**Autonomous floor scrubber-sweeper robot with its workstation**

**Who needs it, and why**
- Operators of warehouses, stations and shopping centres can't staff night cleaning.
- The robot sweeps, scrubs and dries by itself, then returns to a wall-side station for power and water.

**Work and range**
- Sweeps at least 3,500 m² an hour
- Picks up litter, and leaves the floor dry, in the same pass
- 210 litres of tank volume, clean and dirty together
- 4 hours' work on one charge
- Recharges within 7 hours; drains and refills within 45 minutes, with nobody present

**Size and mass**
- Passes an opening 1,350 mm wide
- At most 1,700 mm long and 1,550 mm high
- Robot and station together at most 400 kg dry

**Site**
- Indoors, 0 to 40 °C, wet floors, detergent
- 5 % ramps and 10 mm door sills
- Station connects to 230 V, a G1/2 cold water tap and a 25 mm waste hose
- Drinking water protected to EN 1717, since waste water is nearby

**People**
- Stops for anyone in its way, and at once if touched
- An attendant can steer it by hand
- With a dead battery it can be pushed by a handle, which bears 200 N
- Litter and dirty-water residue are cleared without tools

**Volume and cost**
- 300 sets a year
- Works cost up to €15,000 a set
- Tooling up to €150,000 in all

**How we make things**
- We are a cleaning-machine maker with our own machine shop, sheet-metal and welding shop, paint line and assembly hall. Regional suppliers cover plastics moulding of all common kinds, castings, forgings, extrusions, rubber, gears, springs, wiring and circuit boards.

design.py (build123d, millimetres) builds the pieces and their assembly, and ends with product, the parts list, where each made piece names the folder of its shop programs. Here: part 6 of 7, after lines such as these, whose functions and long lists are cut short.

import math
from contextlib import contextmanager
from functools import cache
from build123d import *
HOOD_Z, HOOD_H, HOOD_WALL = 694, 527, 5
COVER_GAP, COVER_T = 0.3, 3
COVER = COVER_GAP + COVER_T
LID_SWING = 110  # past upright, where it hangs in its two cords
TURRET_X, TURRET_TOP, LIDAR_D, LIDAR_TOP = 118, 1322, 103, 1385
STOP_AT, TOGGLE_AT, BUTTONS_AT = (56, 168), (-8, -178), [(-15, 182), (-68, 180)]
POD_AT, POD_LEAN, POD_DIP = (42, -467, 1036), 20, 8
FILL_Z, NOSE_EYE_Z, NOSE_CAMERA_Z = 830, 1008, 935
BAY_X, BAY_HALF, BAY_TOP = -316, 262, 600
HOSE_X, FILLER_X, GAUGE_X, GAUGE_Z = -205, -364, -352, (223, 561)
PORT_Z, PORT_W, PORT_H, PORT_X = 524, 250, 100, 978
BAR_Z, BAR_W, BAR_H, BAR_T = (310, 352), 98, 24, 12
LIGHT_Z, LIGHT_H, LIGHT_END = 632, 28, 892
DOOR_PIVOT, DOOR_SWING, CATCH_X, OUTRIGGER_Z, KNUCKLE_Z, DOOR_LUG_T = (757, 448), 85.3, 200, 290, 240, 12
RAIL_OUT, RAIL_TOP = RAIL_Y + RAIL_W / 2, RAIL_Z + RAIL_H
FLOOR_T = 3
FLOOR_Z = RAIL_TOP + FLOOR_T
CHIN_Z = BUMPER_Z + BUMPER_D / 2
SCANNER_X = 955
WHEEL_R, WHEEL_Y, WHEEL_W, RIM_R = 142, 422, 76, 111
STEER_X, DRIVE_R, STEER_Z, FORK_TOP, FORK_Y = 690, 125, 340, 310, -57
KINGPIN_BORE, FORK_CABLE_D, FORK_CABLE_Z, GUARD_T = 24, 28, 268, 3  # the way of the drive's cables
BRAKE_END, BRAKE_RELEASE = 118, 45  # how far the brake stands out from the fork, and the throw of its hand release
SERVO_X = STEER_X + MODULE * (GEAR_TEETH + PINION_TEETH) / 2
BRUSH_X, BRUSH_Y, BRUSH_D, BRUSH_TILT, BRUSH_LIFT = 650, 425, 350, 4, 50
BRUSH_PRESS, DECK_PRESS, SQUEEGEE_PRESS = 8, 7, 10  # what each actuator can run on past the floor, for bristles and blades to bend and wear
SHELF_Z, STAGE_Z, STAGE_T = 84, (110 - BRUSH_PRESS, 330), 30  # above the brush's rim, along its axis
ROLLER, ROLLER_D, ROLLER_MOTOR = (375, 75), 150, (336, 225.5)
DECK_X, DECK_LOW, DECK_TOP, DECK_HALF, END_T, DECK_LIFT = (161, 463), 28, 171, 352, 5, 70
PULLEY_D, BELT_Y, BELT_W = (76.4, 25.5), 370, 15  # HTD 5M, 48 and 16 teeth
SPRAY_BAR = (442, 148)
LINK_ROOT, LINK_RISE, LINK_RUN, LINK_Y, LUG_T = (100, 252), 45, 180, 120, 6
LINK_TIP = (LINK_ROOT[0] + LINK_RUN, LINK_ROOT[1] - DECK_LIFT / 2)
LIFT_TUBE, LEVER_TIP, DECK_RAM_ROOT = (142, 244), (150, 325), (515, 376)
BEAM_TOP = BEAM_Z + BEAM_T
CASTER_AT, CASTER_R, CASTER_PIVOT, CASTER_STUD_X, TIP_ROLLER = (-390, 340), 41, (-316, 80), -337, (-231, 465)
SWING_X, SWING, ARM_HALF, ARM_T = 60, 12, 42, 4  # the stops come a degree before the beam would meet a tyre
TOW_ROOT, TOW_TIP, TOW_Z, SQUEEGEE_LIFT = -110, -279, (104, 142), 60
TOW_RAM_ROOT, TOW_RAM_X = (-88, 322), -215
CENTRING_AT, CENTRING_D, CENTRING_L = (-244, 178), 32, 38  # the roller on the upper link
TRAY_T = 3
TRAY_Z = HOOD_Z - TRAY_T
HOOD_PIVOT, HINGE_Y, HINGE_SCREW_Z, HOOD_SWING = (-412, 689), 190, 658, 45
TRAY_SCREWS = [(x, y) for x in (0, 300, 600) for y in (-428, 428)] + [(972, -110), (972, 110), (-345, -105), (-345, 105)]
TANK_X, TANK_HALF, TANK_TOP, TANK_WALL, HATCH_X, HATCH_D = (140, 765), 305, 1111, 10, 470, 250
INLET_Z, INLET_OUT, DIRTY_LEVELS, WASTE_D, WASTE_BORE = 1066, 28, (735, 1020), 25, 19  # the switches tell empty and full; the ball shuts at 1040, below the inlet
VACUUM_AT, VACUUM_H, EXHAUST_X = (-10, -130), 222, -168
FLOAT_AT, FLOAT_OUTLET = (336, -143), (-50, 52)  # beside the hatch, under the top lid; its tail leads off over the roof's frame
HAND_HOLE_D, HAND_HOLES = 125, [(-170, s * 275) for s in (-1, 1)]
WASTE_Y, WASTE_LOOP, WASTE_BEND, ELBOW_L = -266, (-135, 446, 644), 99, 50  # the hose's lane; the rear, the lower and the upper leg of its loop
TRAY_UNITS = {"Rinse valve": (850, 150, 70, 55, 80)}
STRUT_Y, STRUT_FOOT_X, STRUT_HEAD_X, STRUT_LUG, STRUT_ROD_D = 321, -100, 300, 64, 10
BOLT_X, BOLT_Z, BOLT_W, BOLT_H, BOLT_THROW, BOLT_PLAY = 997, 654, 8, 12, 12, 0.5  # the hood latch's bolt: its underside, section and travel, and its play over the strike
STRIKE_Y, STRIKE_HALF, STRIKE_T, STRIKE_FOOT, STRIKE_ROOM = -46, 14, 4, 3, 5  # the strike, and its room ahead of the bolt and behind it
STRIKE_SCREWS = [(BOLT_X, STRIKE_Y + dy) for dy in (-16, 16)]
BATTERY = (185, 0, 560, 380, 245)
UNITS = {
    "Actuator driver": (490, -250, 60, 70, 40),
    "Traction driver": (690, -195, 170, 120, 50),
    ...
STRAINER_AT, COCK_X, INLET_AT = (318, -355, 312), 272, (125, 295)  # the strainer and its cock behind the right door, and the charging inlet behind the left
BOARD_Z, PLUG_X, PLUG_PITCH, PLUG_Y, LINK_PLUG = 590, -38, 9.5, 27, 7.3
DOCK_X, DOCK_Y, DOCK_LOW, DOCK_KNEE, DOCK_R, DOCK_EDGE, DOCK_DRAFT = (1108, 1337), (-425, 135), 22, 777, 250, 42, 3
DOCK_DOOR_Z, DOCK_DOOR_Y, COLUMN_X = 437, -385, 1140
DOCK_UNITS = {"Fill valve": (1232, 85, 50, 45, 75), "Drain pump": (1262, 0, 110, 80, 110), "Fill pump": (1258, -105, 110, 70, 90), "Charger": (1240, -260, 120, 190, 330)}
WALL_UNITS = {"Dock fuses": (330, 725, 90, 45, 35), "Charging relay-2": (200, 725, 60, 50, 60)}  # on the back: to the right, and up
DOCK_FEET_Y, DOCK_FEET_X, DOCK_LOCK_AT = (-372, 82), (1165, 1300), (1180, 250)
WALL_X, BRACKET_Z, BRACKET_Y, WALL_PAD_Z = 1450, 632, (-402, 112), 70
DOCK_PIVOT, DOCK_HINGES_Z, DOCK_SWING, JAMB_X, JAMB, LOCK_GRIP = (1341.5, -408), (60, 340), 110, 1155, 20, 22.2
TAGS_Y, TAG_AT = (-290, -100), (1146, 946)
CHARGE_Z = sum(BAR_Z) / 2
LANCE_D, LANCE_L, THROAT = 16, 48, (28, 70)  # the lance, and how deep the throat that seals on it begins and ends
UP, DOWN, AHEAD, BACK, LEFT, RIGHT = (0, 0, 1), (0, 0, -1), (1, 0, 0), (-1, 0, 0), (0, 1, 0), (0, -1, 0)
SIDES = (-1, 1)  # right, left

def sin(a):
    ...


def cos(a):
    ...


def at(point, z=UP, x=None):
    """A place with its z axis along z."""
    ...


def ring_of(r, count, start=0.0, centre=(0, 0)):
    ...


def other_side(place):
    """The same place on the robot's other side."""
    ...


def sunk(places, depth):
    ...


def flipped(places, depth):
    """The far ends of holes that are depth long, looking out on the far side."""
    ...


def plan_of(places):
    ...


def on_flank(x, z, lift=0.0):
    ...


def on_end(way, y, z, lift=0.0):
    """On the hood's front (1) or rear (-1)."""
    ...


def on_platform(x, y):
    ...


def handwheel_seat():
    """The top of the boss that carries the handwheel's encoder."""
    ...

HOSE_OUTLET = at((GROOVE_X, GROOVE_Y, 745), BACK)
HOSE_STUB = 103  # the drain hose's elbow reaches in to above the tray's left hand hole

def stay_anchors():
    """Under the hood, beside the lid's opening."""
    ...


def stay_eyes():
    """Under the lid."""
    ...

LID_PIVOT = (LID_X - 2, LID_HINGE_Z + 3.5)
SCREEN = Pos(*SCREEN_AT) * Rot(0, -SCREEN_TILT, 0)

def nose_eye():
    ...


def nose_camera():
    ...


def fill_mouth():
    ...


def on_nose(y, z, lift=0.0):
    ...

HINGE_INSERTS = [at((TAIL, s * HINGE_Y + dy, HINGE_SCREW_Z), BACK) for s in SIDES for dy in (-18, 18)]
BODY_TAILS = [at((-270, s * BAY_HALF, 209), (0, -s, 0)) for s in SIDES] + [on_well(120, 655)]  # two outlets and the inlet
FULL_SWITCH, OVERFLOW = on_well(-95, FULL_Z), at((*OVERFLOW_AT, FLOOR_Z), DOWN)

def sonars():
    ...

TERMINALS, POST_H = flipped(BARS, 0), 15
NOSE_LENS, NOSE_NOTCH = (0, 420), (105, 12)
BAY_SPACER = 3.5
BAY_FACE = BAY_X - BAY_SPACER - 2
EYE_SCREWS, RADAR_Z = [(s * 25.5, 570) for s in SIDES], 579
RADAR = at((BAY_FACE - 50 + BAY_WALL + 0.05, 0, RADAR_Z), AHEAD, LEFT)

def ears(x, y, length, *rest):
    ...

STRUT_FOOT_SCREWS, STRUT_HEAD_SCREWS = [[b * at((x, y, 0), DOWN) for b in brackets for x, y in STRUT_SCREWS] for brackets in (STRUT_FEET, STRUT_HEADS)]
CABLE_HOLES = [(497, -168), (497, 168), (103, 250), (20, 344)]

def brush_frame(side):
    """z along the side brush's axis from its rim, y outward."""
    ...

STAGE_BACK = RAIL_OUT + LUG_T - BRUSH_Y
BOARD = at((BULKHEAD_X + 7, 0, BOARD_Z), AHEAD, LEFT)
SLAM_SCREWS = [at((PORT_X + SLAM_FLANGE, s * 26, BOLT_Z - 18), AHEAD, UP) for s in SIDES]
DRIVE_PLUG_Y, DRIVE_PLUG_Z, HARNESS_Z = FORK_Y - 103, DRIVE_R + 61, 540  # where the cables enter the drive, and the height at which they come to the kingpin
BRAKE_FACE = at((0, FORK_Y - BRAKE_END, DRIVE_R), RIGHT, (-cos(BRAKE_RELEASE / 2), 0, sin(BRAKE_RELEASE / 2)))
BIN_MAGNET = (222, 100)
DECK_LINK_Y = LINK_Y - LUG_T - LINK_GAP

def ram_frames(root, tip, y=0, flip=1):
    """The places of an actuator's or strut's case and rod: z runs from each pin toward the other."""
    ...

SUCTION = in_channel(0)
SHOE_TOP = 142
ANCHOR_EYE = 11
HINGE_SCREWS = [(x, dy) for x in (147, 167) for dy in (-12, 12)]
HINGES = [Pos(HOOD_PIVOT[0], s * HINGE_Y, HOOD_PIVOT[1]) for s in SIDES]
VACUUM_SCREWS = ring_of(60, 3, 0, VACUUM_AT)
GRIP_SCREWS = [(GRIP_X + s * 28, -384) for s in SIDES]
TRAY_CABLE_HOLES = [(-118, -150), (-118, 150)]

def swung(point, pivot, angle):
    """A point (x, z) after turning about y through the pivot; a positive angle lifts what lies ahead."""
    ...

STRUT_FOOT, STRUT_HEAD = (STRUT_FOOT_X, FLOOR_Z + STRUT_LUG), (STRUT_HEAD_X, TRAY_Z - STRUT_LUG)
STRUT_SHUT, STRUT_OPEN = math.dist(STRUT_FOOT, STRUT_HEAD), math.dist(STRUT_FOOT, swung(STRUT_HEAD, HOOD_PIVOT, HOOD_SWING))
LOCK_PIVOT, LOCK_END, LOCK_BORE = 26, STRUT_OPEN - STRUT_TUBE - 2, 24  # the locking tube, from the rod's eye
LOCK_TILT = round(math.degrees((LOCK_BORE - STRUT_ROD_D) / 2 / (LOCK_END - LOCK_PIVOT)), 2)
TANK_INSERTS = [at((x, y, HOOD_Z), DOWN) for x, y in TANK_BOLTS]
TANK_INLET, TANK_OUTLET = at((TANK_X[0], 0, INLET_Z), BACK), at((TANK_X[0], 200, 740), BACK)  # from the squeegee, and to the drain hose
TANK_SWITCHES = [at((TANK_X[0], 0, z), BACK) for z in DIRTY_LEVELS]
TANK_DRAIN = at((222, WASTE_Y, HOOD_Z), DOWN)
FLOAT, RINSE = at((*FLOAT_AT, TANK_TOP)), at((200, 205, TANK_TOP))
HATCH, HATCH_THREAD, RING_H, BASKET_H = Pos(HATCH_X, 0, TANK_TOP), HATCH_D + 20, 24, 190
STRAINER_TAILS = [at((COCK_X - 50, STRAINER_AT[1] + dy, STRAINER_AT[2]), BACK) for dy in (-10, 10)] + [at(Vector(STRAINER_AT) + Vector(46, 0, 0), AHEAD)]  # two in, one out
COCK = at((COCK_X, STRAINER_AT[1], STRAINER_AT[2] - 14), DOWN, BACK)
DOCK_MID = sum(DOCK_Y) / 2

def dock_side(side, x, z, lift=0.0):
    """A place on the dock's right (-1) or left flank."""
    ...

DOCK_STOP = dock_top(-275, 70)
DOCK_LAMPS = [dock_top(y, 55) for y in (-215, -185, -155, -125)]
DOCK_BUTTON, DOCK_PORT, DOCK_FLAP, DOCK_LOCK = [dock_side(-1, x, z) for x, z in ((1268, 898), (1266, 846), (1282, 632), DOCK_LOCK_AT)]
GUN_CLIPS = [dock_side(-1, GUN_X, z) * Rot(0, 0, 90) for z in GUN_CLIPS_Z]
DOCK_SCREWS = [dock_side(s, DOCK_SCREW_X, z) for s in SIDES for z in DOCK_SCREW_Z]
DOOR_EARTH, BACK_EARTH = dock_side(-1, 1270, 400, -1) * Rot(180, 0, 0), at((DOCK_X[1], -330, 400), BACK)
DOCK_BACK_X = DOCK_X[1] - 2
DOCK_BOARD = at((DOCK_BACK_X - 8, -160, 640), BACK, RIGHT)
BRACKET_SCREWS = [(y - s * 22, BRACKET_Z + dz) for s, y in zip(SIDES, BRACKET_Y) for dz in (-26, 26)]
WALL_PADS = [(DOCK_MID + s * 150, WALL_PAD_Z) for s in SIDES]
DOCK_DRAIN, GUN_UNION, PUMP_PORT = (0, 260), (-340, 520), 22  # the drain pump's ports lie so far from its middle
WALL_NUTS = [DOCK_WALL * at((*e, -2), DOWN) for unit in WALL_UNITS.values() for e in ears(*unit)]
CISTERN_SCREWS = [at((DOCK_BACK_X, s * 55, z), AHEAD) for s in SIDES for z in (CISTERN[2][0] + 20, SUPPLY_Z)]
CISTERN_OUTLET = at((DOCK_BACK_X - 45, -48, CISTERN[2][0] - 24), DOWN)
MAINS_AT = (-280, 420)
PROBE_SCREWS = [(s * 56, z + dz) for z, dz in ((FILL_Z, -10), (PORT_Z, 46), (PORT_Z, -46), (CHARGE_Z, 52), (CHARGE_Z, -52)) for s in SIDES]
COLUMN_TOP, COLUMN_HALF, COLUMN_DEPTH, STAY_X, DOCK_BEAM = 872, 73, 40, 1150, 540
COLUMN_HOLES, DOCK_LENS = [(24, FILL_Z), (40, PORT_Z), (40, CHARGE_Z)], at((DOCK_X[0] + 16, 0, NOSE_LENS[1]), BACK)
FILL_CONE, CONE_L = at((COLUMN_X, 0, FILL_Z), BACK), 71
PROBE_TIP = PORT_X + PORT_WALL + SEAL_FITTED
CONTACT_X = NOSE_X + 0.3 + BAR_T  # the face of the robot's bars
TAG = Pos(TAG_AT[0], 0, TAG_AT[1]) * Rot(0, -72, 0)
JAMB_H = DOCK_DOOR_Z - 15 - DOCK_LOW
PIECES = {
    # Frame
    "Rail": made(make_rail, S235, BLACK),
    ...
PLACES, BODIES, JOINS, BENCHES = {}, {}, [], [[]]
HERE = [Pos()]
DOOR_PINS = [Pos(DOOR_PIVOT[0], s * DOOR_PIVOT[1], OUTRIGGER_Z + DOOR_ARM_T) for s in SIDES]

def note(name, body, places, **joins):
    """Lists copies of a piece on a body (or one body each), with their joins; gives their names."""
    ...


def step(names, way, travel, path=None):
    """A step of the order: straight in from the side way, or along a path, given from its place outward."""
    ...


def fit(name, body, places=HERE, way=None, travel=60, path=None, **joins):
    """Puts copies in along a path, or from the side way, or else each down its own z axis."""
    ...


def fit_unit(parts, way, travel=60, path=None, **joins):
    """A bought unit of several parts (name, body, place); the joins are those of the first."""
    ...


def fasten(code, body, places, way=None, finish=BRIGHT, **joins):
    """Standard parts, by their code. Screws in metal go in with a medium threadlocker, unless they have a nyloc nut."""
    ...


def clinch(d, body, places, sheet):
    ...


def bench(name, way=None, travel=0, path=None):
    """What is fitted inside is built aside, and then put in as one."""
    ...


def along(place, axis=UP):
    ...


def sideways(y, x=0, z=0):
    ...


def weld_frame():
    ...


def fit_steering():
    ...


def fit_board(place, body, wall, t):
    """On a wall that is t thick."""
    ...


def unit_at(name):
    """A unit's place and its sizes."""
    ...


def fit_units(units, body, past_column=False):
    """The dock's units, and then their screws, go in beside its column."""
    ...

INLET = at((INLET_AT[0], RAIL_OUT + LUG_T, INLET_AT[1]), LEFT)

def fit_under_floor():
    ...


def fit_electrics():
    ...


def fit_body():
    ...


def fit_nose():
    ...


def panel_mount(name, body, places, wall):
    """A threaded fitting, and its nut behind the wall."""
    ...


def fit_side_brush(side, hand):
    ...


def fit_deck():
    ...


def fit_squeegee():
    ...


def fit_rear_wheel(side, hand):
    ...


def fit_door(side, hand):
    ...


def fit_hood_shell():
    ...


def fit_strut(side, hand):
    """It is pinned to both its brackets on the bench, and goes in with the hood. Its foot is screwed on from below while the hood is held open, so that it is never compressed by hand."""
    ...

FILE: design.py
def fit_hood():
    """Once the shell is on, the tank's hose is clamped to the drain elbow, and the shell's leads are plugged in, through the tray's hand holes."""
    with bench("hood", UP, 320):
        fit("Tray", "hood")
        clinch(5, "hood", [Pos(x, y, HOOD_Z) for x, y in GRIP_SCREWS] + [at((x, y, TRAY_Z), DOWN) for x, y in ears(*TRAY_UNITS["Rinse valve"])], "Tray-1")
        fit("Grommet 56", "hood", [Pos(x, y, HOOD_Z) for x, y in TRAY_CABLE_HOLES], travel=10, press="Tray-1")
        fit_units(TRAY_UNITS, "hood")
        for hinge in HINGES:
            fit_unit([("Hood hinge strap", "hood", hinge), ("Hood hinge foot", "frame", hinge)], DOWN)
        fasten("ISO7380 M5x8", "hood", [h * Pos(x, y, HOOD_Z - HOOD_PIVOT[1]) for h in HINGES for x, y in HINGE_SCREWS])
        fit_strut(-1, "right")
        fit_strut(1, "left")
        fasten("ISO7380 M6x12", "hood", sunk(STRUT_HEAD_SCREWS, -TRAY_T))
        with bench("hood grip", DOWN, 60):
            fit("Grip lip", "hood", HERE, RIGHT, 20, weld=fit("Hood grip", "hood"))
        fasten("ISO7380 M5x8", "hood", [at((x, y, TRAY_Z - 2), DOWN) for x, y in GRIP_SCREWS])
        fit("Vacuum motor", "hood", [Pos(*VACUUM_AT, HOOD_Z)])
        fasten("ISO7380 M6x10", "hood", [at((x, y, TRAY_Z), DOWN) for x, y in VACUUM_SCREWS])
        with bench("dirty tank", UP, 40):
            fit("Dirty tank", "hood")
            fit("Insert M8", "hood", TANK_INSERTS, travel=30, weld="Dirty tank-1")
            fit("Inlet pipe", "hood", sunk([TANK_INLET], -INLET_OUT), travel=240, weld="Dirty tank-1")
            fit("Large hose tail", "hood", [TANK_OUTLET], travel=20, weld="Dirty tank-1")
            fit("Waste hose tail", "hood", [TANK_DRAIN], travel=20, weld="Dirty tank-1")
            fit("Level switch", "hood", TANK_SWITCHES, travel=80, press="Dirty tank-1")
            for name, place, d, length in (("Float valve", FLOAT, 50, 160), ("Rinse nozzle", RINSE, 16, 25)):
                fit(name, "hood", [place], travel=length)
                through_hatch = [(0, 0, -length), (HATCH_X - place.position.X, -place.position.Y, 0), (0, 0, 240)]
                step(note(f"Panel nut M{d}", "hood", flipped([place], TANK_WALL)), None, 0, through_hatch)
            fit("Hatch ring", "hood", [HATCH], travel=40, weld="Dirty tank-1")
            fit("Debris basket", "hood", [HATCH], travel=BASKET_H + 40, rests="Hatch ring-1")
            fit("Tank hatch", "hood", [HATCH], travel=30)
        fasten("ISO7380 M8x16", "hood", sunk(TANK_INSERTS, -TRAY_T))
        fit("Waste elbow", "hood", [Pos(*plan_of([TANK_DRAIN])[0], WASTE_LOOP[2])], DOWN, 30, press="Waste hose tail-1")
        with bench("hood shell", UP, 470):
            fit_hood_shell()
        fasten("ISO7380 M5x8", "hood", [at((x, y, TRAY_Z), DOWN) for x, y in TRAY_SCREWS])
        fit("Hood strike", "hood", HERE, DOWN, 20)
        fasten("ISO7380 M5x12", "hood", [at((x, y, TRAY_Z - STRIKE_FOOT), DOWN) for x, y in STRIKE_SCREWS])
        fit("Hand hole plug", "hood", [at((x, y, TRAY_Z), DOWN) for x, y in HAND_HOLES], travel=15, snap="Tray-1")
        for k, (s, name) in enumerate(zip(SIDES, ("Right", "Left")), 1):
            fit(f"{name} hinge cap", "hood", HERE, (0, s, 0), 80, glue=f"Hood hinge strap-{k}")
    fasten("ISO7380 M6x16", "frame", sunk(HINGE_INSERTS, -4))
    fit("Hinge cover", "frame", HINGES, BACK, 25, glue=["Hood hinge foot-1", "Hood hinge foot-2"])
    fasten("ISO7380 M6x12", "frame", sunk(STRUT_FOOT_SCREWS, -FLOOR_T))
    # The latch is set to the strike in its slots, with the hood down on its buffers and the nose still off
    fit_unit([("Hood latch", "frame", Pos()), ("Hood latch bolt", "hood latch", Pos())], None, path=[(0, BOLT_THROW, 0), (80, 0, 0)])
    fasten("ISO7380 M6x12", "frame", SLAM_SCREWS)


def earth_stud(body, place, sheet):
    fasten("STUD M4x10", body, [place], along(place, DOWN), "#f2f2f2 paint", press=sheet)  # its head is coated with the sheet, its thread is masked
    fasten("ISO4032 M4", body, [place * Pos(0, 0, 2)])


def fit_dock_door():
    body, lock = "dock door", dock_side(-1, *DOCK_LOCK_AT, -1)
    with bench(body, UP, 420):
        fit("Dock door", body)
        earth_stud(body, DOOR_EARTH, "Dock door-1")
        for z in DOCK_HINGES_Z:
            hinge = Pos(*DOCK_PIVOT, z)
            sleeve, fixed = fit_unit([("Dock hinge sleeve", body, hinge), ("Dock hinge pin", "workstation", hinge)], AHEAD, 20, weld="Dock door-1")
            JOINS.append([fixed, "Dock back-1", "weld"])
    fit_unit([("Cam lock", body, lock), ("Cam lock plug", "dock lock", lock)], along(lock), 35)
    fit("Panel nut M19", body, flipped([lock], 2), travel=30)
    fit("Lock cam", "dock lock", [lock], along(lock, DOWN), 15)
    fasten("ISO7380 M6x10", "dock lock", flipped([lock], LOCK_GRIP + 2.5))


def fit_dock():
    body, rear = "workstation", lambda y, z, x=DOCK_X[1]: at((x, y, z), AHEAD)
    with bench("workstation", AHEAD, 200):
        fit("Dock base", body)
        clinch(5, body, [at((x, y, DOCK_LOW - 4), DOWN) for unit in DOCK_UNITS.values() for x, y in ears(*unit)], "Dock base-1")
        with bench("dock back", UP, 60):
            fit("Dock back", body, weld="Dock base-1")
            clinch(6, body, [at((DOCK_BACK_X, y, z), BACK) for y, z in BRACKET_SCREWS + WALL_PADS], "Dock back-1")
            clinch(4, body, flipped(DOCK_SCREWS, COVER_T + 2.05), "Dock back-1")
            clinch(5, body, WALL_NUTS, "Dock back-1")
            earth_stud(body, BACK_EARTH, "Dock back-1")
        with bench("dock column", BACK, 60):
            fit("Dock column", body, weld="Dock base-1")
            clinch(5, body, [at((COLUMN_X + 3, y, z), AHEAD) for y, z in PROBE_SCREWS], "Dock column-1")
        stays = fit("Dock stay", body, sideways(COLUMN_HALF + JAMB / 2, (STAY_X + DOCK_BACK_X) / 2, COLUMN_TOP - JAMB / 2), BACK, weld=("Dock column-1", "Dock back-1"))
        fit("Dock beam", body, [Pos(DOCK_BACK_X - JAMB / 2, DOCK_MID, COLUMN_TOP + JAMB / 2) * Rot(0, 0, 90)], weld=(*stays, "Dock back-1"))
        jamb = dock_side(-1, JAMB_X, DOCK_LOW + JAMB_H / 2, -3.1 - JAMB / 2) * Rot(0, 0, 90)
        fit("Dock jamb", body, [jamb], UP, weld="Dock base-1")
        fit_dock_door()
        feet = [(x, y) for y in DOCK_FEET_Y for x in DOCK_FEET_X]
        fit("Dock foot", body, [Pos(sum(DOCK_FEET_X) / 2, y, 0) for y in DOCK_FEET_Y], DOWN)
        fasten("ISO7380 M8x16", body, [Pos(x, y, DOCK_LOW) for x, y in feet])
        fit_units(DOCK_UNITS, body, past_column=True)
        fit("Break tank", body, path=[(-40, 0, 0), (0, -270, 0), (-300, 0, 0)])
        fasten("ISO7380 M5x8", body, sunk(CISTERN_SCREWS, -2))
        fit_units(WALL_UNITS, body)
        fit_board(DOCK_BOARD, body, "Dock back-1", 2)
        panel_mount("Bulkhead union", body, [rear(*GUN_UNION)], 2)
        union = at((DOCK_BACK_X, *DOCK_DRAIN), BACK, DOWN)
        fit("Waste union", body, [union], path=[(-40, 0, 0), (0, 0, 160), (0, -270, 0), (-300, 0, 0)])
        fit("Panel nut M32", body, flipped([union], 2), travel=45)
        panel_mount("Mains gland", body, [rear(*MAINS_AT)], 2)
        for d, z in COLUMN_HOLES:
            fit(f"Grommet {d}", body, [at((COLUMN_X + 3, 0, z), AHEAD)], travel=10, press="Dock column-1")
        with bench("filling probe", BACK, 60):
            fit("Fill cone", body)
            panel_mount("Fill nozzle", body, [FILL_CONE * Pos(0, 0, CONE_L)], 3)
        fit("Drain probe", body, HERE, BACK)
        fit("Probe seal", body, [at((PROBE_TIP, 0, PORT_Z), BACK)], travel=15, press="Drain probe-1")
        step(note("Charging head", body, HERE) + note("Charging contact", body, [Pos(CONTACT_X, 0, z) for z in BAR_Z]), BACK, 60)
        fasten("ISO7380 M5x8", body, [at((COLUMN_X - 3, y, z), BACK) for y, z in PROBE_SCREWS])
        with bench("dock cover", BACK, 360):
            fit("Dock cover", body)
            fit("Tag holder", body, [Pos(0, y, 0) * TAG for y in TAGS_Y], (-1, 0, 0.6), 30, glue="Dock cover-1")
            panel_mount("Stop button", body, [DOCK_STOP], COVER_T + 0.55)
            panel_mount("Push button", body, [DOCK_BUTTON], COVER_T)
            panel_mount("Docking sensor", body, [DOCK_LENS], COVER_T)
            panel_mount("Dock lamp", body, DOCK_LAMPS, COVER_T + 0.07)
            panel_mount("Service port", body, [DOCK_PORT], COVER_T)
            panel_mount("Socket flap", body, [DOCK_FLAP], COVER_T)
            clips = fit("Gun clip", body, GUN_CLIPS, travel=20)
            fasten("ISO7380 M4x10", body, sunk(GUN_CLIPS, -1.2))
            fasten("ISO4032 M4", body, flipped(GUN_CLIPS, COVER_T))
            fit("Spray gun", body, [GUN_CLIPS[0] * Pos(0, 0, 16)], travel=30, clamp=tuple(clips))
        fasten("ISO7380 M4x8", body, DOCK_SCREWS)
        fit("Wall pad", body, [rear(y, z) for y, z in WALL_PADS], travel=20)
        brackets = [Pos(0, y, BRACKET_Z) * Rot(90 + 90 * s, 0, 0) for s, y in zip(SIDES, BRACKET_Y)]
        fit("Wall bracket", body, brackets, AHEAD)
        fasten("ISO7380 M6x12", body, [rear(y, z, DOCK_X[1] + 3) for y, z in BRACKET_SCREWS])
        anchors = [b * at((WALL_X - 3, -27, 0), BACK) for b in brackets]
        fit("Wall anchor", body, anchors)
        fasten("ISO4032 M8", body, flipped(anchors, 3))


def put_together():
    """Runs through the order of assembly."""
    hands = list(zip(SIDES, ("right", "left")))
    weld_frame()
    fit_under_floor()
    for side, hand in hands:
        fit_door(side, hand)
        fit_side_brush(side, hand)
    fit_steering()
    fit_deck()
    fit_electrics()
    fit_body()
    fit_squeegee()
    for side, hand in hands:
        fit_rear_wheel(side, hand)
    fit_hood()
    fit_nose()
    fit_dock()


def copies(name):
    make, sizes, _ = PIECES[name]
    piece = make(*sizes)
    return [place * piece for place in PLACES[name]]


# ---------------------------------------------------------------- how it moves
def hinge(name, on, point, axis=LEFT, moves=None, **more):
    return {"name": name, "type": "hinge", "on": on, "moves": moves or name, "at": list(point), "axis": list(axis), **more}


def slide(name, on, moves, point, axis, span, **more):
    return {"name": name, "type": "slide", "on": on, "moves": moves, "at": list(point), "axis": list(axis), "range": span, **more}


def side_on(point, y=0):
    return [point[0], y, point[1]]


def ram_way(root, tip):
    return tuple((Vector(side_on(tip)) - Vector(side_on(root))).normalized())


BACK_OFF = round(2 * math.pi * DRIVE_R)  # one turn of the drive wheel
DECK_TURN = 2 * math.degrees(math.atan2(DECK_LIFT / 2, LINK_RUN))
DECK_STROKE = math.dist(DECK_RAM_ROOT, swung(LEVER_TIP, LINK_ROOT, DECK_TURN)) - math.dist(DECK_RAM_ROOT, LEVER_TIP)
TOW_RAM_TIP, TOW_TURN = (TOW_RAM_X, TOW_Z[1]), math.degrees(math.asin(SQUEEGEE_LIFT / (TOW_ROOT - TOW_TIP)))
TOW_STROKE = math.dist(TOW_RAM_ROOT, TOW_RAM_TIP) - math.dist(TOW_RAM_ROOT, swung(TOW_RAM_TIP, (TOW_ROOT, TOW_Z[1]), -TOW_TURN))

def joints():
    seat, upper = handwheel_seat(), (LINK_ROOT[0], LINK_ROOT[1] + LINK_RISE)
    _, strut_rod = ram_frames(STRUT_FOOT, STRUT_HEAD, -STRUT_Y)
    listed = [
        hinge("steering", "frame", (STEER_X, 0, STEER_Z), UP, "fork", range=[-90, 90]),
        hinge("pinion", "frame", (SERVO_X, 0, STEER_Z), UP),
        hinge("traction", "fork", (STEER_X, 0, DRIVE_R), LEFT, "drive wheel"),
        hinge("brake release", "fork", BRAKE_FACE.position + Vector(STEER_X, 0, 0), RIGHT, range=[0, BRAKE_RELEASE], holds_by=["Drive motor-1", "Brake lever-1"]),
        hinge("stop cock", "frame", COCK.position, DOWN, range=[0, 90], holds_by=["Strainer-1", "Cock lever-1"]),
        hinge("lower deck links", "frame", side_on(LINK_ROOT)),
        hinge("deck", "lower deck links", side_on(LINK_TIP)),
        hinge("deck actuator", "frame", side_on(DECK_RAM_ROOT)),
        slide("deck lift", "deck actuator", "deck actuator rod", side_on(LEVER_TIP), ram_way(DECK_RAM_ROOT, LEVER_TIP), [-DECK_PRESS, round(DECK_STROKE, 1)]),
        hinge("roller", "deck", side_on(ROLLER)),
        hinge("roller motor", "deck", side_on(ROLLER_MOTOR, BELT_Y)),
        slide("bin", "deck", "bin", side_on(BIN_MAGNET), RIGHT, [0, 720], comes_out=True, after={"right door": DOOR_SWING}, holds_by=["Magnet 20x4-1", "Bin end-1"]),
        hinge("squeegee swing", "frame", (SWING_X, 0, TOW_Z[0]), UP, "swing arm", range=[-SWING, SWING]),
        hinge("lower tow link", "swing arm", (TOW_ROOT, 0, TOW_Z[0])),
        hinge("upper tow link", "swing arm", (TOW_ROOT, 0, TOW_Z[1])),
        hinge("centring roller", "upper tow link", side_on(CENTRING_AT), AHEAD),
        hinge("squeegee", "lower tow link", (TOW_TIP, 0, TOW_Z[0])),
        hinge("squeegee actuator", "swing arm", side_on(TOW_RAM_ROOT)),
        slide("squeegee lift", "squeegee actuator", "squeegee actuator rod", side_on(TOW_RAM_TIP), ram_way(TOW_RAM_TIP, TOW_RAM_ROOT), [-SQUEEGEE_PRESS, round(TOW_STROKE, 1)]),
        slide("hood latch", "frame", "hood latch", (BOLT_X, 0, BOLT_Z + BOLT_H / 2), LEFT, [0, BOLT_THROW], holds_by=["Hood latch-1", "Hood latch bolt-1"]),
        hinge("hood", "frame", side_on(HOOD_PIVOT), RIGHT, range=[0, HOOD_SWING], after={"hood latch": BOLT_THROW}, holds_by=["Gas strut-1", "Gas strut rod-1"]),
        hinge("strut lock", "right strut rod", (strut_rod * Pos(0, 0, LOCK_PIVOT)).position, range=[0, LOCK_TILT], after={"hood latch": BOLT_THROW, "hood": HOOD_SWING}, holds_by=["Gas strut rod-1", "Locking tube-1"]),
        hinge("top lid", "hood", side_on(LID_PIVOT), RIGHT, range=[0, LID_SWING], holds_by=["Lid hinge foot-1", "Lid hinge leaf-1"]),
        hinge("handwheel", "hood", seat.position, along(seat), holds_by=["Handwheel encoder-1", "Handwheel encoder shaft-1"]),
        hinge("dock door", "workstation", (*DOCK_PIVOT, DOCK_HINGES_Z[0]), UP, range=[0, DOCK_SWING], after={"dock lock": 90}, holds_by=["Lock cam-1", "Dock jamb-1"]),
        hinge("dock lock", "dock door", DOCK_LOCK.position, along(DOCK_LOCK), holds_by=["Cam lock-1", "Cam lock plug-1"]),
        # The workstation is bolted to the wall, and it is the robot that backs away from it
        slide("undocking", "frame", "workstation", (PORT_X, 0, PORT_Z), AHEAD, [0, BACK_OFF], loose=True),
    ]
    for k, (s, hand) in enumerate(zip(SIDES, ("right", "left")), 1):
        f = brush_frame(s)
        listed += [
            hinge(f"{hand} rear wheel", "frame", (0, s * WHEEL_Y, WHEEL_R)),
            slide(f"{hand} brush lift", "frame", f"{hand} brush lift", (f * Pos(0, STAGE_BACK + 16, 145)).position, along(f), [-BRUSH_PRESS, BRUSH_LIFT]),
            hinge(f"{hand} brush", f"{hand} brush lift", (f * Pos(0, 0, SHELF_Z)).position, along(f, (0, 0, -s))),
            hinge(f"{hand} upper deck link", "frame", side_on(upper, s * DECK_LINK_Y)),
            hinge(f"{hand} caster", "squeegee", (CASTER_AT[0], s * CASTER_AT[1], CASTER_R)),
            hinge(f"{hand} wall roller", "squeegee", (TIP_ROLLER[0], s * TIP_ROLLER[1], BEAM_TOP + 13), UP),
            hinge(f"{hand} door", "frame", DOOR_PINS[s > 0].position, (0, 0, -s), range=[0, DOOR_SWING], holds_by=[f"Door catch-{k}", f"Magnet 12x3-{k}"]),
            hinge(f"{hand} strut", "frame", side_on(STRUT_FOOT, s * STRUT_Y)),
            slide(f"{hand} strut rod", f"{hand} strut", f"{hand} strut rod", side_on(STRUT_HEAD, s * STRUT_Y), ram_way(STRUT_FOOT, STRUT_HEAD), [0, round(STRUT_OPEN - STRUT_SHUT, 1)]),
        ]
    return listed


def loops():
    pinned = [("deck actuator rod", "lower deck links", side_on(LEVER_TIP)), ("upper tow link", "squeegee", (TOW_TIP, 0, TOW_Z[1])), ("squeegee actuator rod", "upper tow link", side_on(TOW_RAM_TIP))]
    for s, hand in zip(SIDES, ("right", "left")):
        pinned += [(f"{hand} upper deck link", "deck", (LINK_TIP[0], s * DECK_LINK_Y, LINK_TIP[1] + LINK_RISE)), (f"{hand} strut rod", "hood", side_on(STRUT_HEAD, s * STRUT_Y))]
    return [{"between": [a, b], "at": list(point), "axis": list(LEFT)} for a, b, point in pinned]


def flows():
    """Through the clean-water tank to the pump, and through the dirty-water tank to the vacuum motor."""
    mouth = lambda tail: list((tail * Pos(0, 0, 24)).position)
    return [
        {"of": "water", "bar": 0.05, "in": mouth(BODY_TAILS[2]), "out": mouth(BODY_TAILS[0]), "bore": 7},
        {"of": "air", "bar": 0.17, "in": mouth(TANK_INLET), "out": list((FLOAT * Pos(FLOAT_OUTLET[0] + 4, 0, FLOAT_OUTLET[1])).position), "bore": 30},
    ]


def drive(joint, case, output, rated, peak, speed, copy=1, **more):
    return {"joint": joint, "by": [f"{case}-{copy}", f"{output}-{copy}"], "rated": rated, "peak": peak, "speed": speed, **more}


def cable(d, finish, *route, r=0):
    """The route is a list of points, with a body's name before those that lie on it. With r, they are corners, which the cable rounds with that radius."""
    body, points = "frame", []
    for item in route:
        if isinstance(item, str):
            body = item
        else:
            points.append((body, Vector(item)))
    legs = [(b[1] - a[1]).normalized() for a, b in zip(points, points[1:])]
    through = [(*points[0], legs[0])]
    for (body, p), a, b in zip(points[1:], legs, legs[1:]):
        half, way = a.get_angle(b) / 2, (a + b).normalized()
        if r and half > 1:
            lead = r * max(sin(half) / cos(half), 0.2)
            crest = [(body, p + (b - a).normalized() * (r / cos(half) - r), way)] * (half > 20)
            bend = [(body, p - a * lead, a), *crest, (body, p + b * lead, b)]
            through += [point for point in bend if (point[1] - through[-1][1]).length > 3]
        else:
            through.append((body, p, way))
    through = [point for point in through if (point[1] - points[-1][1]).length > 3] + [(*points[-1], legs[-1])]
    return {"d": d, "finish": finish, "through": [[body, [round(v, 1) for v in p], [round(v, 3) for v in w]] for body, p, w in through]}


def bent(d, finish, *corners):
    """A cable that runs straight between bends of three diameters' radius."""
    return cable(d, finish, *corners, r=3 * d + 1)


def plug(name, offset=0, rise=40, row=0):
    """Two points that lead out of a unit's plug, so far along its strip and across it."""
    place, length, width, high = unit_at(name)
    dx, dy = (row, offset) if width > 2 * length else (offset, row)
    return [tuple((place * Pos(dx, dy, high + h)).position) for h in (0, rise)]


def into(name, offset=0, rise=40, row=0):
    return plug(name, offset, rise, row)[::-1]


def behind(place, depth, lead=30):
    """Two points that lead into the back of a fitting."""
    return [tuple((place * Pos(0, 0, -d)).position) for d in (depth + lead, depth)]


def through_floor(hole, dx=0, dy=0):
    x, y = CABLE_HOLES[hole]
    return [(x + dx, y + dy, z) for z in (FLOOR_Z + 45, RAIL_TOP - 30)]


def to_hood(side, k):
    """The k-th of the lines that run back beside the battery, and up through the tray; the loop that hangs behind the battery pays out as the hood opens."""
    u, v = 7 * (k % 3 - 1), 7 * (k // 3 - 1.5)
    x, y = TRAY_CABLE_HOLES[side > 0]
    lane = side * (232 + u)
    loop = [(x + v, side * (222 + u), 570), (x + v, side * (220 + u), 490), (x + v, side * 185, 450 - u), (x + v, y - side * u, 490)]
    return [(480, lane, 625 + v), (200, lane, 625 + v), (-60, lane, 625 + v), *loop, "hood", (x + v, y - side * u, TRAY_Z - 20), (x + v, y - side * u, HOOD_Z + 70)]


def board_plug(place, k, top=True):
    return [tuple((place * Pos(PLUG_X + PLUG_PITCH * k, PLUG_Y if top else -PLUG_Y, z)).position) for z in (8, 40)]


def down_kingpin(u, v):
    """To the wheel drive, so far ahead of the kingpin's axis and to its left. It twists in the bore, and then lies in the guard above the tyre."""
    x, y = STEER_X + u, DRIVE_PLUG_Y + v
    return [(x, v, HARNESS_Z + v), "fork", (x, v, FORK_CABLE_Z - v), (x, y, FORK_CABLE_Z - v), (x, y, DRIVE_PLUG_Z)]

# Rails. 36 V: battery, 150 A main fuse, two contactors in series and branch fuses on 50 mm2, and back by the two minus bars. The toggle switches the battery itself on and off.
# Branches: traction driver 100 A on 25 mm2, brush driver 80 A on 16 mm2, actuator driver 30 A on 4 mm2, steering driver 20 A on 2.5 mm2.
# 24 V, 8 A and 12 V, 12 A: converter, on a 15 A fuse ahead of the contactors, so that the computer stays alive after a stop.
# Traction driver (35 A, 90 A for 10 s): hub motor by three cores of 16 mm2; brake, hand release switch and first encoder by a cable of their own. Steering driver (20 A): servo and its encoder.
# Brush driver: roller motor (40 A), vacuum motor (25 A), two side brush motors (8 A). Actuator driver (8 A each): deck, squeegee and two brush lifts, with their Hall sensors.
# Safety relay (24 V): stop button and scanner on two channels each, the safety edge on its 8.2 kOhm input, and both encoders of the wheel on its speed monitor, the first by way of the driver.
# The scanner's field reaches 0.6 m ahead. The relay itself switches it to a docking field of 0.14 m, which ends short of the dock, only while both encoders show 0.1 m/s or less; the edge is always live.
# Scanner: the relay has the drivers brake, then takes their torque off on two channels and closes the brake; the contactors stay in.
# Stop button or edge: it also drops both contactors, each by its own output, and opens the water pump's lead. It won't restart until both mirror contacts have closed.
# At a start it closes the first contactor, charges the drivers through 10 Ohm for 2 s (4 A at most), and then closes the second.
# Computer (12 V): CAN to the drivers and the IO board; Ethernet to both lidars; USB to screen and cameras; serial lines to the sonars, the rear radar and the handwheel's encoder.
# IO board (24 V): pump, water, drain and rinse valves, head and tail lights, charging relay; two buttons; empty and full switches of both tanks; 24 V and CAN to the docking transceiver.
# Charging bars (44 V, 40 A, 16 mm2): both through the charging relay, which is closed only once docked, to a 60 A fuse and the minus bar in the main fuse box.
# The bars also feed the converter's second input, whose diode keeps them dead: pushed on to the dock with a flat battery, the robot wakes and closes its relay.
# Charging inlet (16 mm2, shrouded): straight to the other 60 A fuse. It takes a loose lead from the dock's socket, which is not drawn.
# Workstation: 230 V, 10 A to the charger, with earth to its case, the back and the door. The charger gives 24 V to a second IO board and the fill pump; its stop button cuts the charger.
# Its 44 V, 40 A go on 16 mm2 through one 50 A fuse to the shrouded socket, and through another and a two-pole relay to the head, whose contacts are dead at rest.
# That board has the relay, valve, flow meter, drain pump, lamps, button, docking switch, service socket and transceiver.
# It charges, fills or drains only while the docking switch is closed and the robot keeps asking over the infrared link; for a flat robot, the held button stands for the asking.
# Battery, traction, brush, charging and earth leads are single cores; every other cable holds all the cores of its load, out and back, and is drawn as one line without its plugs and ties
# Water: mains, air gap, break tank, fill pump (and the spray gun), fill valve, mouth, rinse valve, body (with an overflow), stop cock, strainer, pump, water valve, spray bar.
# Air: squeegee, basket, dirty tank, float, vacuum motor, exhaust under the robot. Waste, 19 mm bore or more throughout: dirty tank, drain valve, port, dock.
# Hoses are listed as cables, without their clamps; the suction and exhaust hoses are stretch hoses, which lengthen as the hood opens
def cables():
    power, signal, earth, hose = "#d9641e rubber", "black rubber", "#7fb51e rubber", "#3c3d3f rubber"
    pair, waste, lane = list(enumerate((power, signal))), WASTE_D + 6, BATTERY[3] / 2 + 15
    hole_x, hole_y = CABLE_HOLES[2]
    listed = [
        *[bent(14, colour, (-37 - 16 * k, 212, 576), *into("Main fuse", -12 - 16 * k, 130)) for k, colour in pair],
        bent(14, signal, *plug("Main fuse", 2, 100), (90, lane, 546), (500, lane, 546), *into("Branch fuses", 52, 100)),
        bent(14, power, *plug("Main fuse", 16, 85), *into("Contactor", -18, 45)),
        bent(14, power, *plug("Contactor", 10, 45), *into("Contactor-2", -12, 45)),
        bent(14, power, *plug("Contactor-2", 21, 78), (400, lane, 564), (490, lane, 564), *into("Branch fuses", 36, 118)),
        bent(4, power, *plug("Contactor-2", 0, 16, 5), (315, 278, 502), *into("Precharge module", -10, 51)),
        bent(4, power, *plug("Contactor-2", 9, 16, -5), (320, 232, 502), *into("Precharge module", 0, 51, -5)),
        bent(7, power, *plug("Main fuse", -39, 152), (90, lane, 598), (520, lane, 580), (890, 100, 610), *into("Converter", 10, 154)),
        *[bent(11, colour, *plug("Branch fuses", -54 + 12 * k, 60 + 12 * k), *into("Traction driver", -42 + 12 * k, 45 + 12 * k)) for k, colour in pair],
        *[cable(9, colour, *plug("Branch fuses", -28 + 10 * k, 70), (585 + 10 * k, -150, 545), (630 + 10 * k, -285, 520), *into("Brush driver", 12 + 10 * k)) for k, colour in pair],
        bent(10, power, *plug("Branch fuses", -4, 95), (540, -60, 535), *into("Actuator driver", 14, 84)),
        bent(9, power, *plug("Branch fuses", 14, 34), (605, 50, 480), (590, 280, 480), *into("Steering driver", -20, 29)),
        *[bent(9, power, *plug("Traction driver", u, 79 + v, -v), *down_kingpin(u, v)) for u, v in ring_of(5.2, 3, 30)],
        cable(5, signal, *plug("Traction driver", 7.1, 75, 4.1), *down_kingpin(7.1, -4.1), r=28),
        cable(5, signal, *plug("Safety relay", 15, 35, -4), (560, 225, 536), (630, -4.1, 536), *down_kingpin(-7.1, -4.1), r=28),
        cable(9, power, *plug("Steering driver", 20), (635, 270, 540), (790, 130, 545), (SERVO_X, 80, 525), (SERVO_X, 42, 525)),
        *[bent(10, colour, *plug("Main fuse", 27, 58 + 12 * k, 10 * k - 5), (100, lane, 504 + 12 * k), (560, lane, 504 + 12 * k), (800, 240, 504 + 12 * k), *into("Charging relay", -18 + 11 * k, 33 + 12 * k)) for k, colour in pair],
        *[bent(10, colour, *plug("Main fuse", 37, 34, v), *[(hole_x, hole_y + v, z) for z in (480, 370)], *behind(INLET * Pos(0, -v), 20, 50 - v)) for v, colour in ((-5.5, power), (5.5, signal))],
        *[bent(10, colour, *plug("Charging relay", 7 + 11 * k, 45 - 12 * k), (1000, 140 + 12 * k, 516 - 12 * k), *[tuple((bar * Pos(x, 0, POST_H + 4)).position) for x in (120 + 12 * k, 29)]) for (k, colour), bar in zip(pair, TERMINALS[::-1])],
        bent(7, power, *plug("Charging relay", 0, 139, 5), *into("Converter", 24, 154)),
        cable(4, signal, *board_plug(BOARD, 2), (700, 90, 610), *into("Charging relay", 0, 55, -6)),
        bent(6, power, *plug("Converter", -10, 154), (870, 60, 622), *into("Computer", 70, 110)),
        bent(5, power, *plug("Converter", -20, 164), (850, -50, 632), (620, 240, 600), *into("Safety relay", 25, 99, -4)),
        bent(6, power, *plug("Converter", -30, 154), (760, -70, 590), *board_plug(BOARD, 8, False)[::-1]),
        bent(5, signal, *plug("Safety relay", -25, 52, 4), (290, 282, 553), *into("Contactor", -4, 67, 5)),
        bent(5, signal, *plug("Safety relay", -25, 30, -4), (340, 226, 531), *into("Contactor-2", 0, 45, -5)),
        bent(4, signal, *plug("Safety relay", -30, 16), *into("Precharge module", 10, 66)),
        bent(5, signal, *plug("Safety relay", 5, 59, -4), (715, 30, 560), *into("Traction driver", 20, 99)),
        bent(4, signal, *plug("Safety relay", 25, 20, 4), *into("Steering driver", -36, 70)),
        cable(5, signal, *plug("Computer", -35), (610, 90, 550), *board_plug(BOARD, 6.5, False)[::-1]),
        cable(5, signal, *plug("Computer", -25), (740, 0, 560), (730, -130, 540), *into("Traction driver", 30)),
        cable(5, signal, *plug("Traction driver", 38, 20), (742, -290, 500), *into("Brush driver", 30, 20)),
        cable(5, signal, *plug("Brush driver", -30, 20), (560, -290, 490), *into("Actuator driver", 6, 20)),
        cable(5, signal, *plug("Computer", -15, 25), (640, 280, 510), *into("Steering driver", 8, 25)),
        cable(9, power, *plug("Brush driver", -10), (560, -200, 510), (546, -60, 500), (546, 60, 500), (520, 150, 490), *through_floor(1, -8, -8), (420, 170, 355), (290, 175, 350), "deck", (235, 195, 270), (245, 202, 215), (276, 202, 210)),
        cable(5, signal, *plug("Safety relay", 15, 40, 4), (600, 305, 560), (700, 325, 560), (950, 330, 520), (990, 300, 400), (1000, 290, 190), (1022, 310, 160)),
        cable(5, signal, *plug("Computer", 40), (900, 130, 520), (1000, 110, 450), (1000, 60, 260), (SCANNER_X, 0, 240), (SCANNER_X, 0, CHIN_Z + 56)),
        cable(5, signal, *plug("Safety relay", 5, 50, 4), (600, 305, 575), (700, 315, 575), (900, 260, 560), (1005, 170, 450), (1005, 75, 260), (SCANNER_X + 10, 8, 240), (SCANNER_X + 8, 0, CHIN_Z + 56)),
        cable(5, signal, *plug("Actuator driver", -12), *through_floor(0, -9, 9), (480, -100, 340), "deck actuator", (470, -50, 330), (470, -19, 335)),
        cable(5, signal, *plug("Actuator driver", -6), *through_floor(0, -9, -3), (400, -180, 340), (100, -180, 335), (-40, -120, 335), "squeegee actuator", (-135, -60, 310), (-140, -19, 315)),
    ]
    for hole, (s, hand) in enumerate(zip(SIDES, ("right", "left"))):
        f, cross = brush_frame(s), [(545, -100, 485), (545, 110, 485)] if s > 0 else []
        spot_at = lambda *p: tuple((f * Pos(*p)).position)
        listed += [
            cable(6, power, *plug("Brush driver", 4 * s - 20, 30), *cross, *through_floor(hole, 8, 8 * s), (520, s * 250, 330), (570, s * 360, 305), f"{hand} brush lift", spot_at(-s * 40, -10, 270), spot_at(0, 0, 250), spot_at(0, 0, 223)),
            cable(5, signal, *plug("Actuator driver", 3 * s, 30), *cross, *through_floor(hole, 10, -4 * s), (520, s * 240, 335), (580, s * 335, 325), spot_at(-s * 40, STAGE_BACK + 14, 310), spot_at(-s * 14, STAGE_BACK + 14, 310)),
        ]
    listed.append(cable(5, signal, *board_plug(BOARD, 0, False), (575, 130, 595), *into("Safety relay", -15, 85, -4)))
    listed.append(bent(5, signal, *plug("Safety relay", -5, 24, -4), (600, 130, 525), (600, -110, 565), (497, -166, 565), *through_floor(0, 0, 2)[1:], (440, -185, 300), (240, -185, 300), *into("Water pump", 5, 23)))
    listed.append(bent(5, signal, *board_plug(BOARD, 1, False), (560, -130, 575), (495, -178, 575), *through_floor(0, -2, -10)[1:], (440, -200, 312), (365, -200, 312), *into("Water valve", 0, 26)))
    listed.append(bent(5, signal, *board_plug(BOARD, 2, False), (565, -130, 585), (480, -lane, 585), (330, -lane, 550), *into("Drain valve", 0, 29)))
    listed.append(cable(4, signal, *board_plug(BOARD, 3, False), (800, -115, 620), (1000, -115, LIGHT_Z), *behind(on_nose(0, LIGHT_Z), 0)))
    listed.append(cable(4, signal, *board_plug(BOARD, LINK_PLUG), (780, -110, 500), (900, -120, 470), (1000, -115, 450), *behind(on_nose(*NOSE_LENS), 24, 10)))
    gauge = [(GAUGE_X + 12, BAY_HALF - 9, GAUGE_Z[0] + 8), (-300, BAY_HALF - 9, 235), (-120, 235, 290), (-25, 280, 268), (-10, 324, 265), (5, 358, 300), *through_floor(3)[::-1]]
    listed.append(cable(4, signal, *gauge, (70, 312, 478), (200, 296, 510), (330, 280, 575), (470, 225, 598), (550, 130, 585), *board_plug(BOARD, 5, False)[::-1]))
    listed.append(cable(4, signal, *board_plug(BOARD, 4, False), (565, -120, 600), (530, -130, 655), (470, -130, 668), (380, -128, 668), (180, -124, 668), (0, -120, 668), (-95, -102, 668), *behind(FULL_SWITCH, -16, -20)))
    gap = BAY_X - BAY_SPACER / 2
    radar = [*behind(RADAR, -10, -12)[::-1], (BAY_FACE, 0, RADAR_Z - 11), (gap, 0, RADAR_Z - 30), (gap, 60, 420), (-300, 170, 385), (-150, 235, 335), (-25, 272, 262), (-2, 324, 258), (12, 358, 300), *through_floor(3, 8)[::-1]]
    listed.append(cable(3, signal, *radar, (76, 306, 478), (200, 290, 515), (330, 280, 582), (540, 275, 582), *into("Computer", -40, 30)))
    for k, sonar in enumerate(sonars()[2:]):
        listed.append(cable(4, signal, *plug("Computer", 10 + 6 * k), (860, 190 * sonar.position.Y / abs(sonar.position.Y), 590), *behind(sonar, 14)))

    seat, rear = handwheel_seat(), on_end(-1, 0, 1082, COVER)
    left = [
        (plug("Safety relay", -15, 70, 4), [(20, 165, 1050), *behind(on_platform(*STOP_AT), 26)]),
        (plug("Computer", -8), [(0, 60, 1050), (TURRET_X - 40, 0, 1200), (TURRET_X - 36, 0, TURRET_TOP)]),
        (plug("Computer", -2), [(-130, 60, 1050), *behind(SCREEN, 0, 50)]),
        (plug("Computer", 4), [(-60, 300, 950), *behind(other_side(on_flank(POD_AT[0] - 15, POD_AT[2])), -25, 70)]),
        (plug("Computer", 34), [(150, 370, 760), *behind(sonars()[1], 14)]),
        (plug("Computer", 46), [(200, 350, 850), (800, 330, 880), *behind(nose_camera(), 8, 70)]),
        (plug("Computer", 49), [(200, 345, 870), (800, 320, 920), *behind(nose_eye(), 8)]),
        *[(board_plug(BOARD, 5 + k) + [(540, 150, 630)], [(xy[0], xy[1], 1050), *behind(on_platform(*xy), 24)]) for k, xy in enumerate(BUTTONS_AT)],
    ]
    right = [
        (plug("Computer", -49) + [(600, 0, 660), (540, -170, 640)], [(-135, -200, 1000), *behind(seat, 48)]),
        (plug("Computer", -42) + [(600, 0, 650), (540, -170, 630)], [(-60, -300, 950), *behind(on_flank(POD_AT[0] - 15, POD_AT[2]), -25, 70)]),
        (plug("Computer", -30) + [(600, 0, 640), (540, -170, 620)], [(-60, -280, 780), (150, -370, 760), *behind(sonars()[0], 14)]),
        *[(board_plug(BOARD, 3 + k) + [(540, -150, 630 + 5 * k)], [(-95, -55, 745 + 10 * k), (40, -20, z - 30 * k), *behind(switch, -16, -25)]) for k, (z, switch) in enumerate(zip(DIRTY_LEVELS, TANK_SWITCHES))],
        (board_plug(BOARD, 1) + [(540, -150, 650)], [(0, -250, 760), (200, -345, 740), (740, -335, 740), (840, -150, 800), *into("Rinse valve", 5)]),
        (board_plug(BOARD, 0) + [(540, -150, 640)], [(-200, -90, 1000), *behind(rear, 0, 50)]),
    ]
    for side, lines in ((1, left), (-1, right)):
        listed += [cable(5, signal, *start, *to_hood(side, k), *end) for k, (start, end) in enumerate(lines)]
    listed.append(cable(7, power, *plug("Brush driver", 2), *to_hood(-1, 7), (-70, VACUUM_AT[1], 780), (VACUUM_AT[0] - 50, VACUUM_AT[1], 770)))
    listed.append(cable(4, signal, (-15, 212, 584), (-20, 228, 610), *to_hood(1, 9)[2:], (-60, 120, 1000), (-55, 0, 1110), (-50, -150, 1120), *behind(on_platform(*TOGGLE_AT), 16)))
    for s, anchor, eye in zip(SIDES, stay_anchors(), stay_eyes()):  # the lid's cords lie slack on the tank
        listed.append(cable(3, signal, "hood", (anchor * Pos(0, 0, ANCHOR_EYE)).position, (370, s * 292, 1122), (292, s * 280, 1116), (380, s * 268, 1120), "top lid", (eye * Pos(0, 0, 7)).position))

    sump = lambda s: [*behind(BODY_TAILS[s > 0], -28, -52)[::-1], (-130, s * 215, STRAINER_AT[2])]
    (rear_x, low, high), (valve_x, _, valve_l, _, _) = WASTE_LOOP, UNITS["Drain valve"]
    listed += [
        cable(38, hose, "squeegee", (SUCTION[0], 0, SHOE_TOP - 20), (SUCTION[0], 0, SHOE_TOP + 25), "frame", (-325, 0, 232), (-252, 0, 335), (HOSE_X, 0, 435), (HOSE_X, 0, 560), "hood", (HOSE_X, 0, 730), (-125, 0, 945), (20, 0, 1060), (TANK_X[0] - INLET_OUT, 0, INLET_Z)),
        cable(32, hose, "hood", (VACUUM_AT[0] - 100, VACUUM_AT[1], HOOD_Z + 142), (-145, -110, 826), (EXHAUST_X, -30, 775), (EXHAUST_X, 0, 700), "frame", (EXHAUST_X, 0, 560), (EXHAUST_X, 0, 400)),
        bent(38, hose, "hood", (FLOAT * Pos(FLOAT_OUTLET[0], 0, FLOAT_OUTLET[1])).position, *[(*VACUUM_AT, z) for z in (TANK_TOP + FLOAT_OUTLET[1], HOOD_Z + VACUUM_H)]),
        bent(38, hose, "hood", *behind(TANK_OUTLET, -28, -64)[::-1], (-40, 322, 745), *behind(HOSE_OUTLET, HOSE_STUB, 30)),
        bent(14, hose, *sump(-1), (92, -250, STRAINER_AT[2]), *behind(STRAINER_TAILS[0], 0, -88)),
        bent(14, hose, *sump(1), (15, 215, 325), (15, -215, 325), (108, -235, STRAINER_AT[2]), *behind(STRAINER_TAILS[1], 0, -72)),
        bent(14, hose, *behind(STRAINER_TAILS[2], 0, -48)[::-1], (412, -268, 278), (195, -268, 278), *into("Water pump", -42, 45)),
        bent(14, hose, *plug("Water pump", 50, 45), *into("Water valve", -13, 60)),
        bent(14, hose, *plug("Water valve", 13, 48), (531, -205, 290), (531, -100, 338), (531, 280, 338), "deck", (SPRAY_BAR[0], 426, 240), (SPRAY_BAR[0], 426, SPRAY_BAR[1]), (SPRAY_BAR[0], DECK_HALF + 30, SPRAY_BAR[1])),
        # The waste hose hangs free from the elbow to the valve: its loop is 740 long, and the open hood needs 700 with the same bends
        cable(waste, hose, "hood", (TANK_DRAIN.position.X - ELBOW_L, WASTE_Y, high), "frame", (rear_x, WASTE_Y, high), (rear_x, WASTE_Y, low), (valve_x - valve_l / 2, WASTE_Y, low), r=WASTE_BEND),
        cable(waste, hose, (valve_x + valve_l / 2, WASTE_Y, low), (352, WASTE_Y, low), (470, -244, 580), (847, -245, 580), (847, 0, PORT_Z), (PORT_X - 26, 0, PORT_Z), r=WASTE_BEND),
        cable(14, hose, "hood", *[(fill_mouth().position.X - THROAT[1] - u, 0, FILL_Z) for u in (25, 45)], (872, 70, 835), *into("Rinse valve", 14, 35)),
        cable(14, hose, "hood", *plug("Rinse valve", -4, 35), (830, 250, 815), (760, 335, 790), (200, 340, 800), (-90, 215, 790), (-124, 168, 725), (-108, 166, 680), "frame", (-50, 175, 664), (60, 180, 664), (105, 135, 664), (60, 95, 664), (-70, 118, 664), (BODY_TAILS[2] * Pos(0, 0, 28)).position),
        cable(14, hose, "hood", *behind(RINSE, -28, -15)[::-1], (190, 255, 1168), (180, 325, 1110), (230, 335, 990), (450, 335, 960), (740, 325, 950), (825, 200, 890), *into("Rinse valve", -14)),
    ]

    dock, back = "workstation", lambda y, z, x=0: (DOCK_X[1] + x, y, z)
    gun = [tuple((GUN_CLIPS[0] * Pos(x, 0, 16)).position) for x in (-22, -55)]
    listed += [
        cable(9, signal, dock, back(*MAINS_AT, 110), back(*MAINS_AT, 20), back(*MAINS_AT, -15), back(*MAINS_AT, -40), *into("Charger", 36, 35)),
        cable(4, earth, dock, *plug("Charger", 24, 20), (1300, -320, 400), *behind(BACK_EARTH, -6, -12)),
        cable(4, earth, dock, *behind(BACK_EARTH, -6, -12)[::-1], (1295, -350, 375), (1265, -370, 375), "dock door", *behind(DOOR_EARTH, -6, -15)),
        *[bent(10, colour, dock, *plug("Charger", -20, 70, 6 - 12 * k), (1250, -324 - 12 * k, 600), *into("Dock fuses", 12 * k - 6, 50)) for k, colour in pair],
        *[bent(10, colour, dock, *plug("Dock fuses", -30 + 12 * k, 60 + 12 * k), *into("Charging relay-2", 18 - 12 * k, 35 + 12 * k)) for k, colour in pair],
        *[bent(10, colour, dock, *plug("Charging relay-2", -6 - 12 * k, 65 - 12 * k), (1200, 11 * k - 5.5, 440 + 12 * k), *behind(at((COLUMN_X, 11 * k - 5.5, CHARGE_Z), BACK), 0, 60)) for k, colour in pair],
        *[bent(10, colour, dock, *plug("Dock fuses", 18 + 12 * k, 34), *behind(DOCK_FLAP * Pos(0, 11 * k - 5.5), 20, 54 - 12 * k)) for k, colour in pair],
        bent(4, signal, dock, *board_plug(DOCK_BOARD, 3, False), (1255, -150, 660), *into("Charging relay-2", 0, 20, -6)),
        bent(6, power, dock, *plug("Charger", -36, 30), *into("Fill pump", 0, 270, -5)),
        cable(6, power, dock, *plug("Charger", 0), (1270, -180, 560), *board_plug(DOCK_BOARD, 8, False)[::-1]),
        cable(5, signal, dock, *plug("Charger", 10), (1270, -275, 850), *behind(DOCK_STOP, 26)),
        cable(5, signal, dock, *board_plug(DOCK_BOARD, 0, False), (1270, -110, 400), *into("Drain pump")),
        cable(5, signal, dock, *board_plug(DOCK_BOARD, 1, False), (1270, -20, 400), *into("Fill valve")),
        *[cable(4, signal, dock, *board_plug(DOCK_BOARD, *socket), (1258, -135, 790), *behind(place, depth)) for socket, place, depth in zip([(0,), (1,), (2,), (2, False), (4,), (6.5, False)], [*DOCK_LAMPS, DOCK_BUTTON, DOCK_PORT], (12, 12, 12, 12, 24, 16))],
        cable(4, signal, dock, *board_plug(DOCK_BOARD, 4, False), (1275, -10, 400), *into("Fill valve", 5)),
        cable(5, signal, dock, *board_plug(DOCK_BOARD, LINK_PLUG), (1250, -110, 500), *behind(DOCK_LENS, 24, 45)),
        cable(4, signal, dock, *board_plug(DOCK_BOARD, 5, False), (1235, -70, 430), (1185, 0, CHARGE_Z + 19), (COLUMN_X, 0, CHARGE_Z + 9)),
        bent(14, hose, dock, *behind(CISTERN_OUTLET, 0, -40)[::-1], *into("Fill pump", 32, 230)),
        bent(14, hose, dock, *plug("Fill pump", -32, 60), (1200, -30, 172), (1200, 30, 172), *into("Fill valve", -14, 75)),
        bent(14, hose, dock, *plug("Fill valve", 14, 300), (1205, 50, 500), (1205, 0, 700), (1205, 0, FILL_Z), (COLUMN_X - CONE_L + 30, 0, FILL_Z)),
        bent(14, hose, dock, *plug("Fill pump", -16, 320), (1262, -220, 500), back(*GUN_UNION, -80), back(*GUN_UNION, -30)),
        cable(waste, hose, dock, (PROBE_TIP + 27, 0, PORT_Z), *into("Drain pump", -PUMP_PORT, PORT_Z - DOCK_LOW - DOCK_UNITS["Drain pump"][4]), r=WASTE_BEND),
        cable(waste, hose, dock, *plug("Drain pump", PUMP_PORT, DOCK_DRAIN[1] - ELBOW_L - DOCK_LOW - DOCK_UNITS["Drain pump"][4])),
        cable(16, "#e4e4e4 plastic", dock, *gun, (1270, -440, 512), (1335, -435, 510), (1385, -390, 515), back(*GUN_UNION, 45), back(*GUN_UNION, 18)),
    ]
    return listed


if __name__ == "__main__":
    put_together()
    assembly = Compound(children=[
        *copies("Rail"),  # Rail
        *copies("Cross member"),  # Cross member
        *copies("Swing member"),  # Swing member
        *copies("Floor plate"),  # Floor plate
        *copies("Tank post"),  # Tank post
        *copies("Axle plate"),  # Axle plate
        *copies("Axle tube"),  # Axle tube
        *copies("Stub axle"),  # Stub axle
        *copies("Swing stop"),  # Swing stop
        *copies("Swing pin"),  # Swing pin
        *copies("Steering plate"),  # Steering plate
        *copies("Brush hanger"),  # Brush hanger
        *copies("Strainer hanger"),  # Strainer hanger
        *copies("Inlet hanger"),  # Inlet hanger
        *copies("Link hanger"),  # Link hanger
        *copies("Ram lug"),  # Ram lug
        *copies("Centring guide"),  # Centring guide
        *copies("Outrigger"),  # Outrigger
        *copies("Door arm"),  # Door arm
        *copies("Chin hanger"),  # Chin hanger
        *copies("Chin plate"),  # Chin plate
        *copies("Bumper"),  # Bumper
        *copies("Chin cover"),  # Chin cover
        *copies("Bulkhead"),  # Bulkhead
        *copies("Nose post"),  # Nose post
        *copies("Panel bracket"),  # Panel bracket
        *copies("Strut bracket"),  # Strut bracket
        *copies("Safety edge"),  # Safety edge
        *copies("Tube plug"),  # Tube plug
        *copies("Bumper plug"),  # Bumper plug
        *copies("Door catch"),  # Door catch
        *copies("Grommet 28"),  # Grommet 28
        *copies("Grommet 24"),  # Grommet 24
        *copies("Grommet 40"),  # Grommet 40
        *copies("Grommet 56"),  # Grommet 56
        *copies("Wheel hub"),  # Wheel hub
        *copies("Hub cap"),  # Hub cap
        *copies("Bearing spacer"),  # Bearing spacer
        *copies("End washer"),  # End washer
        *copies("Rear tyre"),  # Rear tyre
        *copies("Drive tyre"),  # Drive tyre
        *copies("Fork"),  # Fork
        *copies("Cable guard"),  # Cable guard
        *copies("Kingpin"),  # Kingpin
        *copies("Steering housing"),  # Steering housing
        *copies("Steering gear"),  # Steering gear
        *copies("Steering pinion"),  # Steering pinion
        *copies("Lock nut"),  # Lock nut
        *copies("Seal ring"),  # Seal ring
        *copies("Steering seal"),  # Steering seal
        *copies("Grease nipple"),  # Grease nipple
        *copies("Steering servo"),  # Steering servo
        *copies("Steering servo shaft"),  # Steering servo shaft
        *copies("Drive motor"),  # Drive motor
        *copies("Drive hub"),  # Drive hub
        *copies("Brake lever"),  # Brake lever
        *copies("Wheel bearing inner ring"),  # Wheel bearing inner ring
        *copies("Wheel bearing outer ring"),  # Wheel bearing outer ring
        *copies("Roller bearing inner ring"),  # Roller bearing inner ring
        *copies("Roller bearing outer ring"),  # Roller bearing outer ring
        *copies("Steering bearing inner ring"),  # Steering bearing inner ring
        *copies("Steering bearing outer ring"),  # Steering bearing outer ring
        *copies("Brush bracket"),  # Brush bracket
        *copies("Brush gusset"),  # Brush gusset
        *copies("Brush hub"),  # Brush hub
        *copies("Lift stage"),  # Lift stage
        *copies("Lift table"),  # Lift table
        *copies("Brush motor"),  # Brush motor
        *copies("Brush motor shaft"),  # Brush motor shaft
        *copies("Side brush"),  # Side brush
        *copies("Deck housing"),  # Deck housing
        *copies("Drive end plate"),  # Drive end plate
        *copies("Open end plate"),  # Open end plate
        *copies("Idler plate"),  # Idler plate
        *copies("Spray bar"),  # Spray bar
        *copies("Ramp bar"),  # Ramp bar
        *copies("Ramp lip"),  # Ramp lip
        *copies("Ramp strap"),  # Ramp strap
        *copies("Deck flap"),  # Deck flap
        *copies("Deck lug"),  # Deck lug
        *copies("Deck link"),  # Deck link
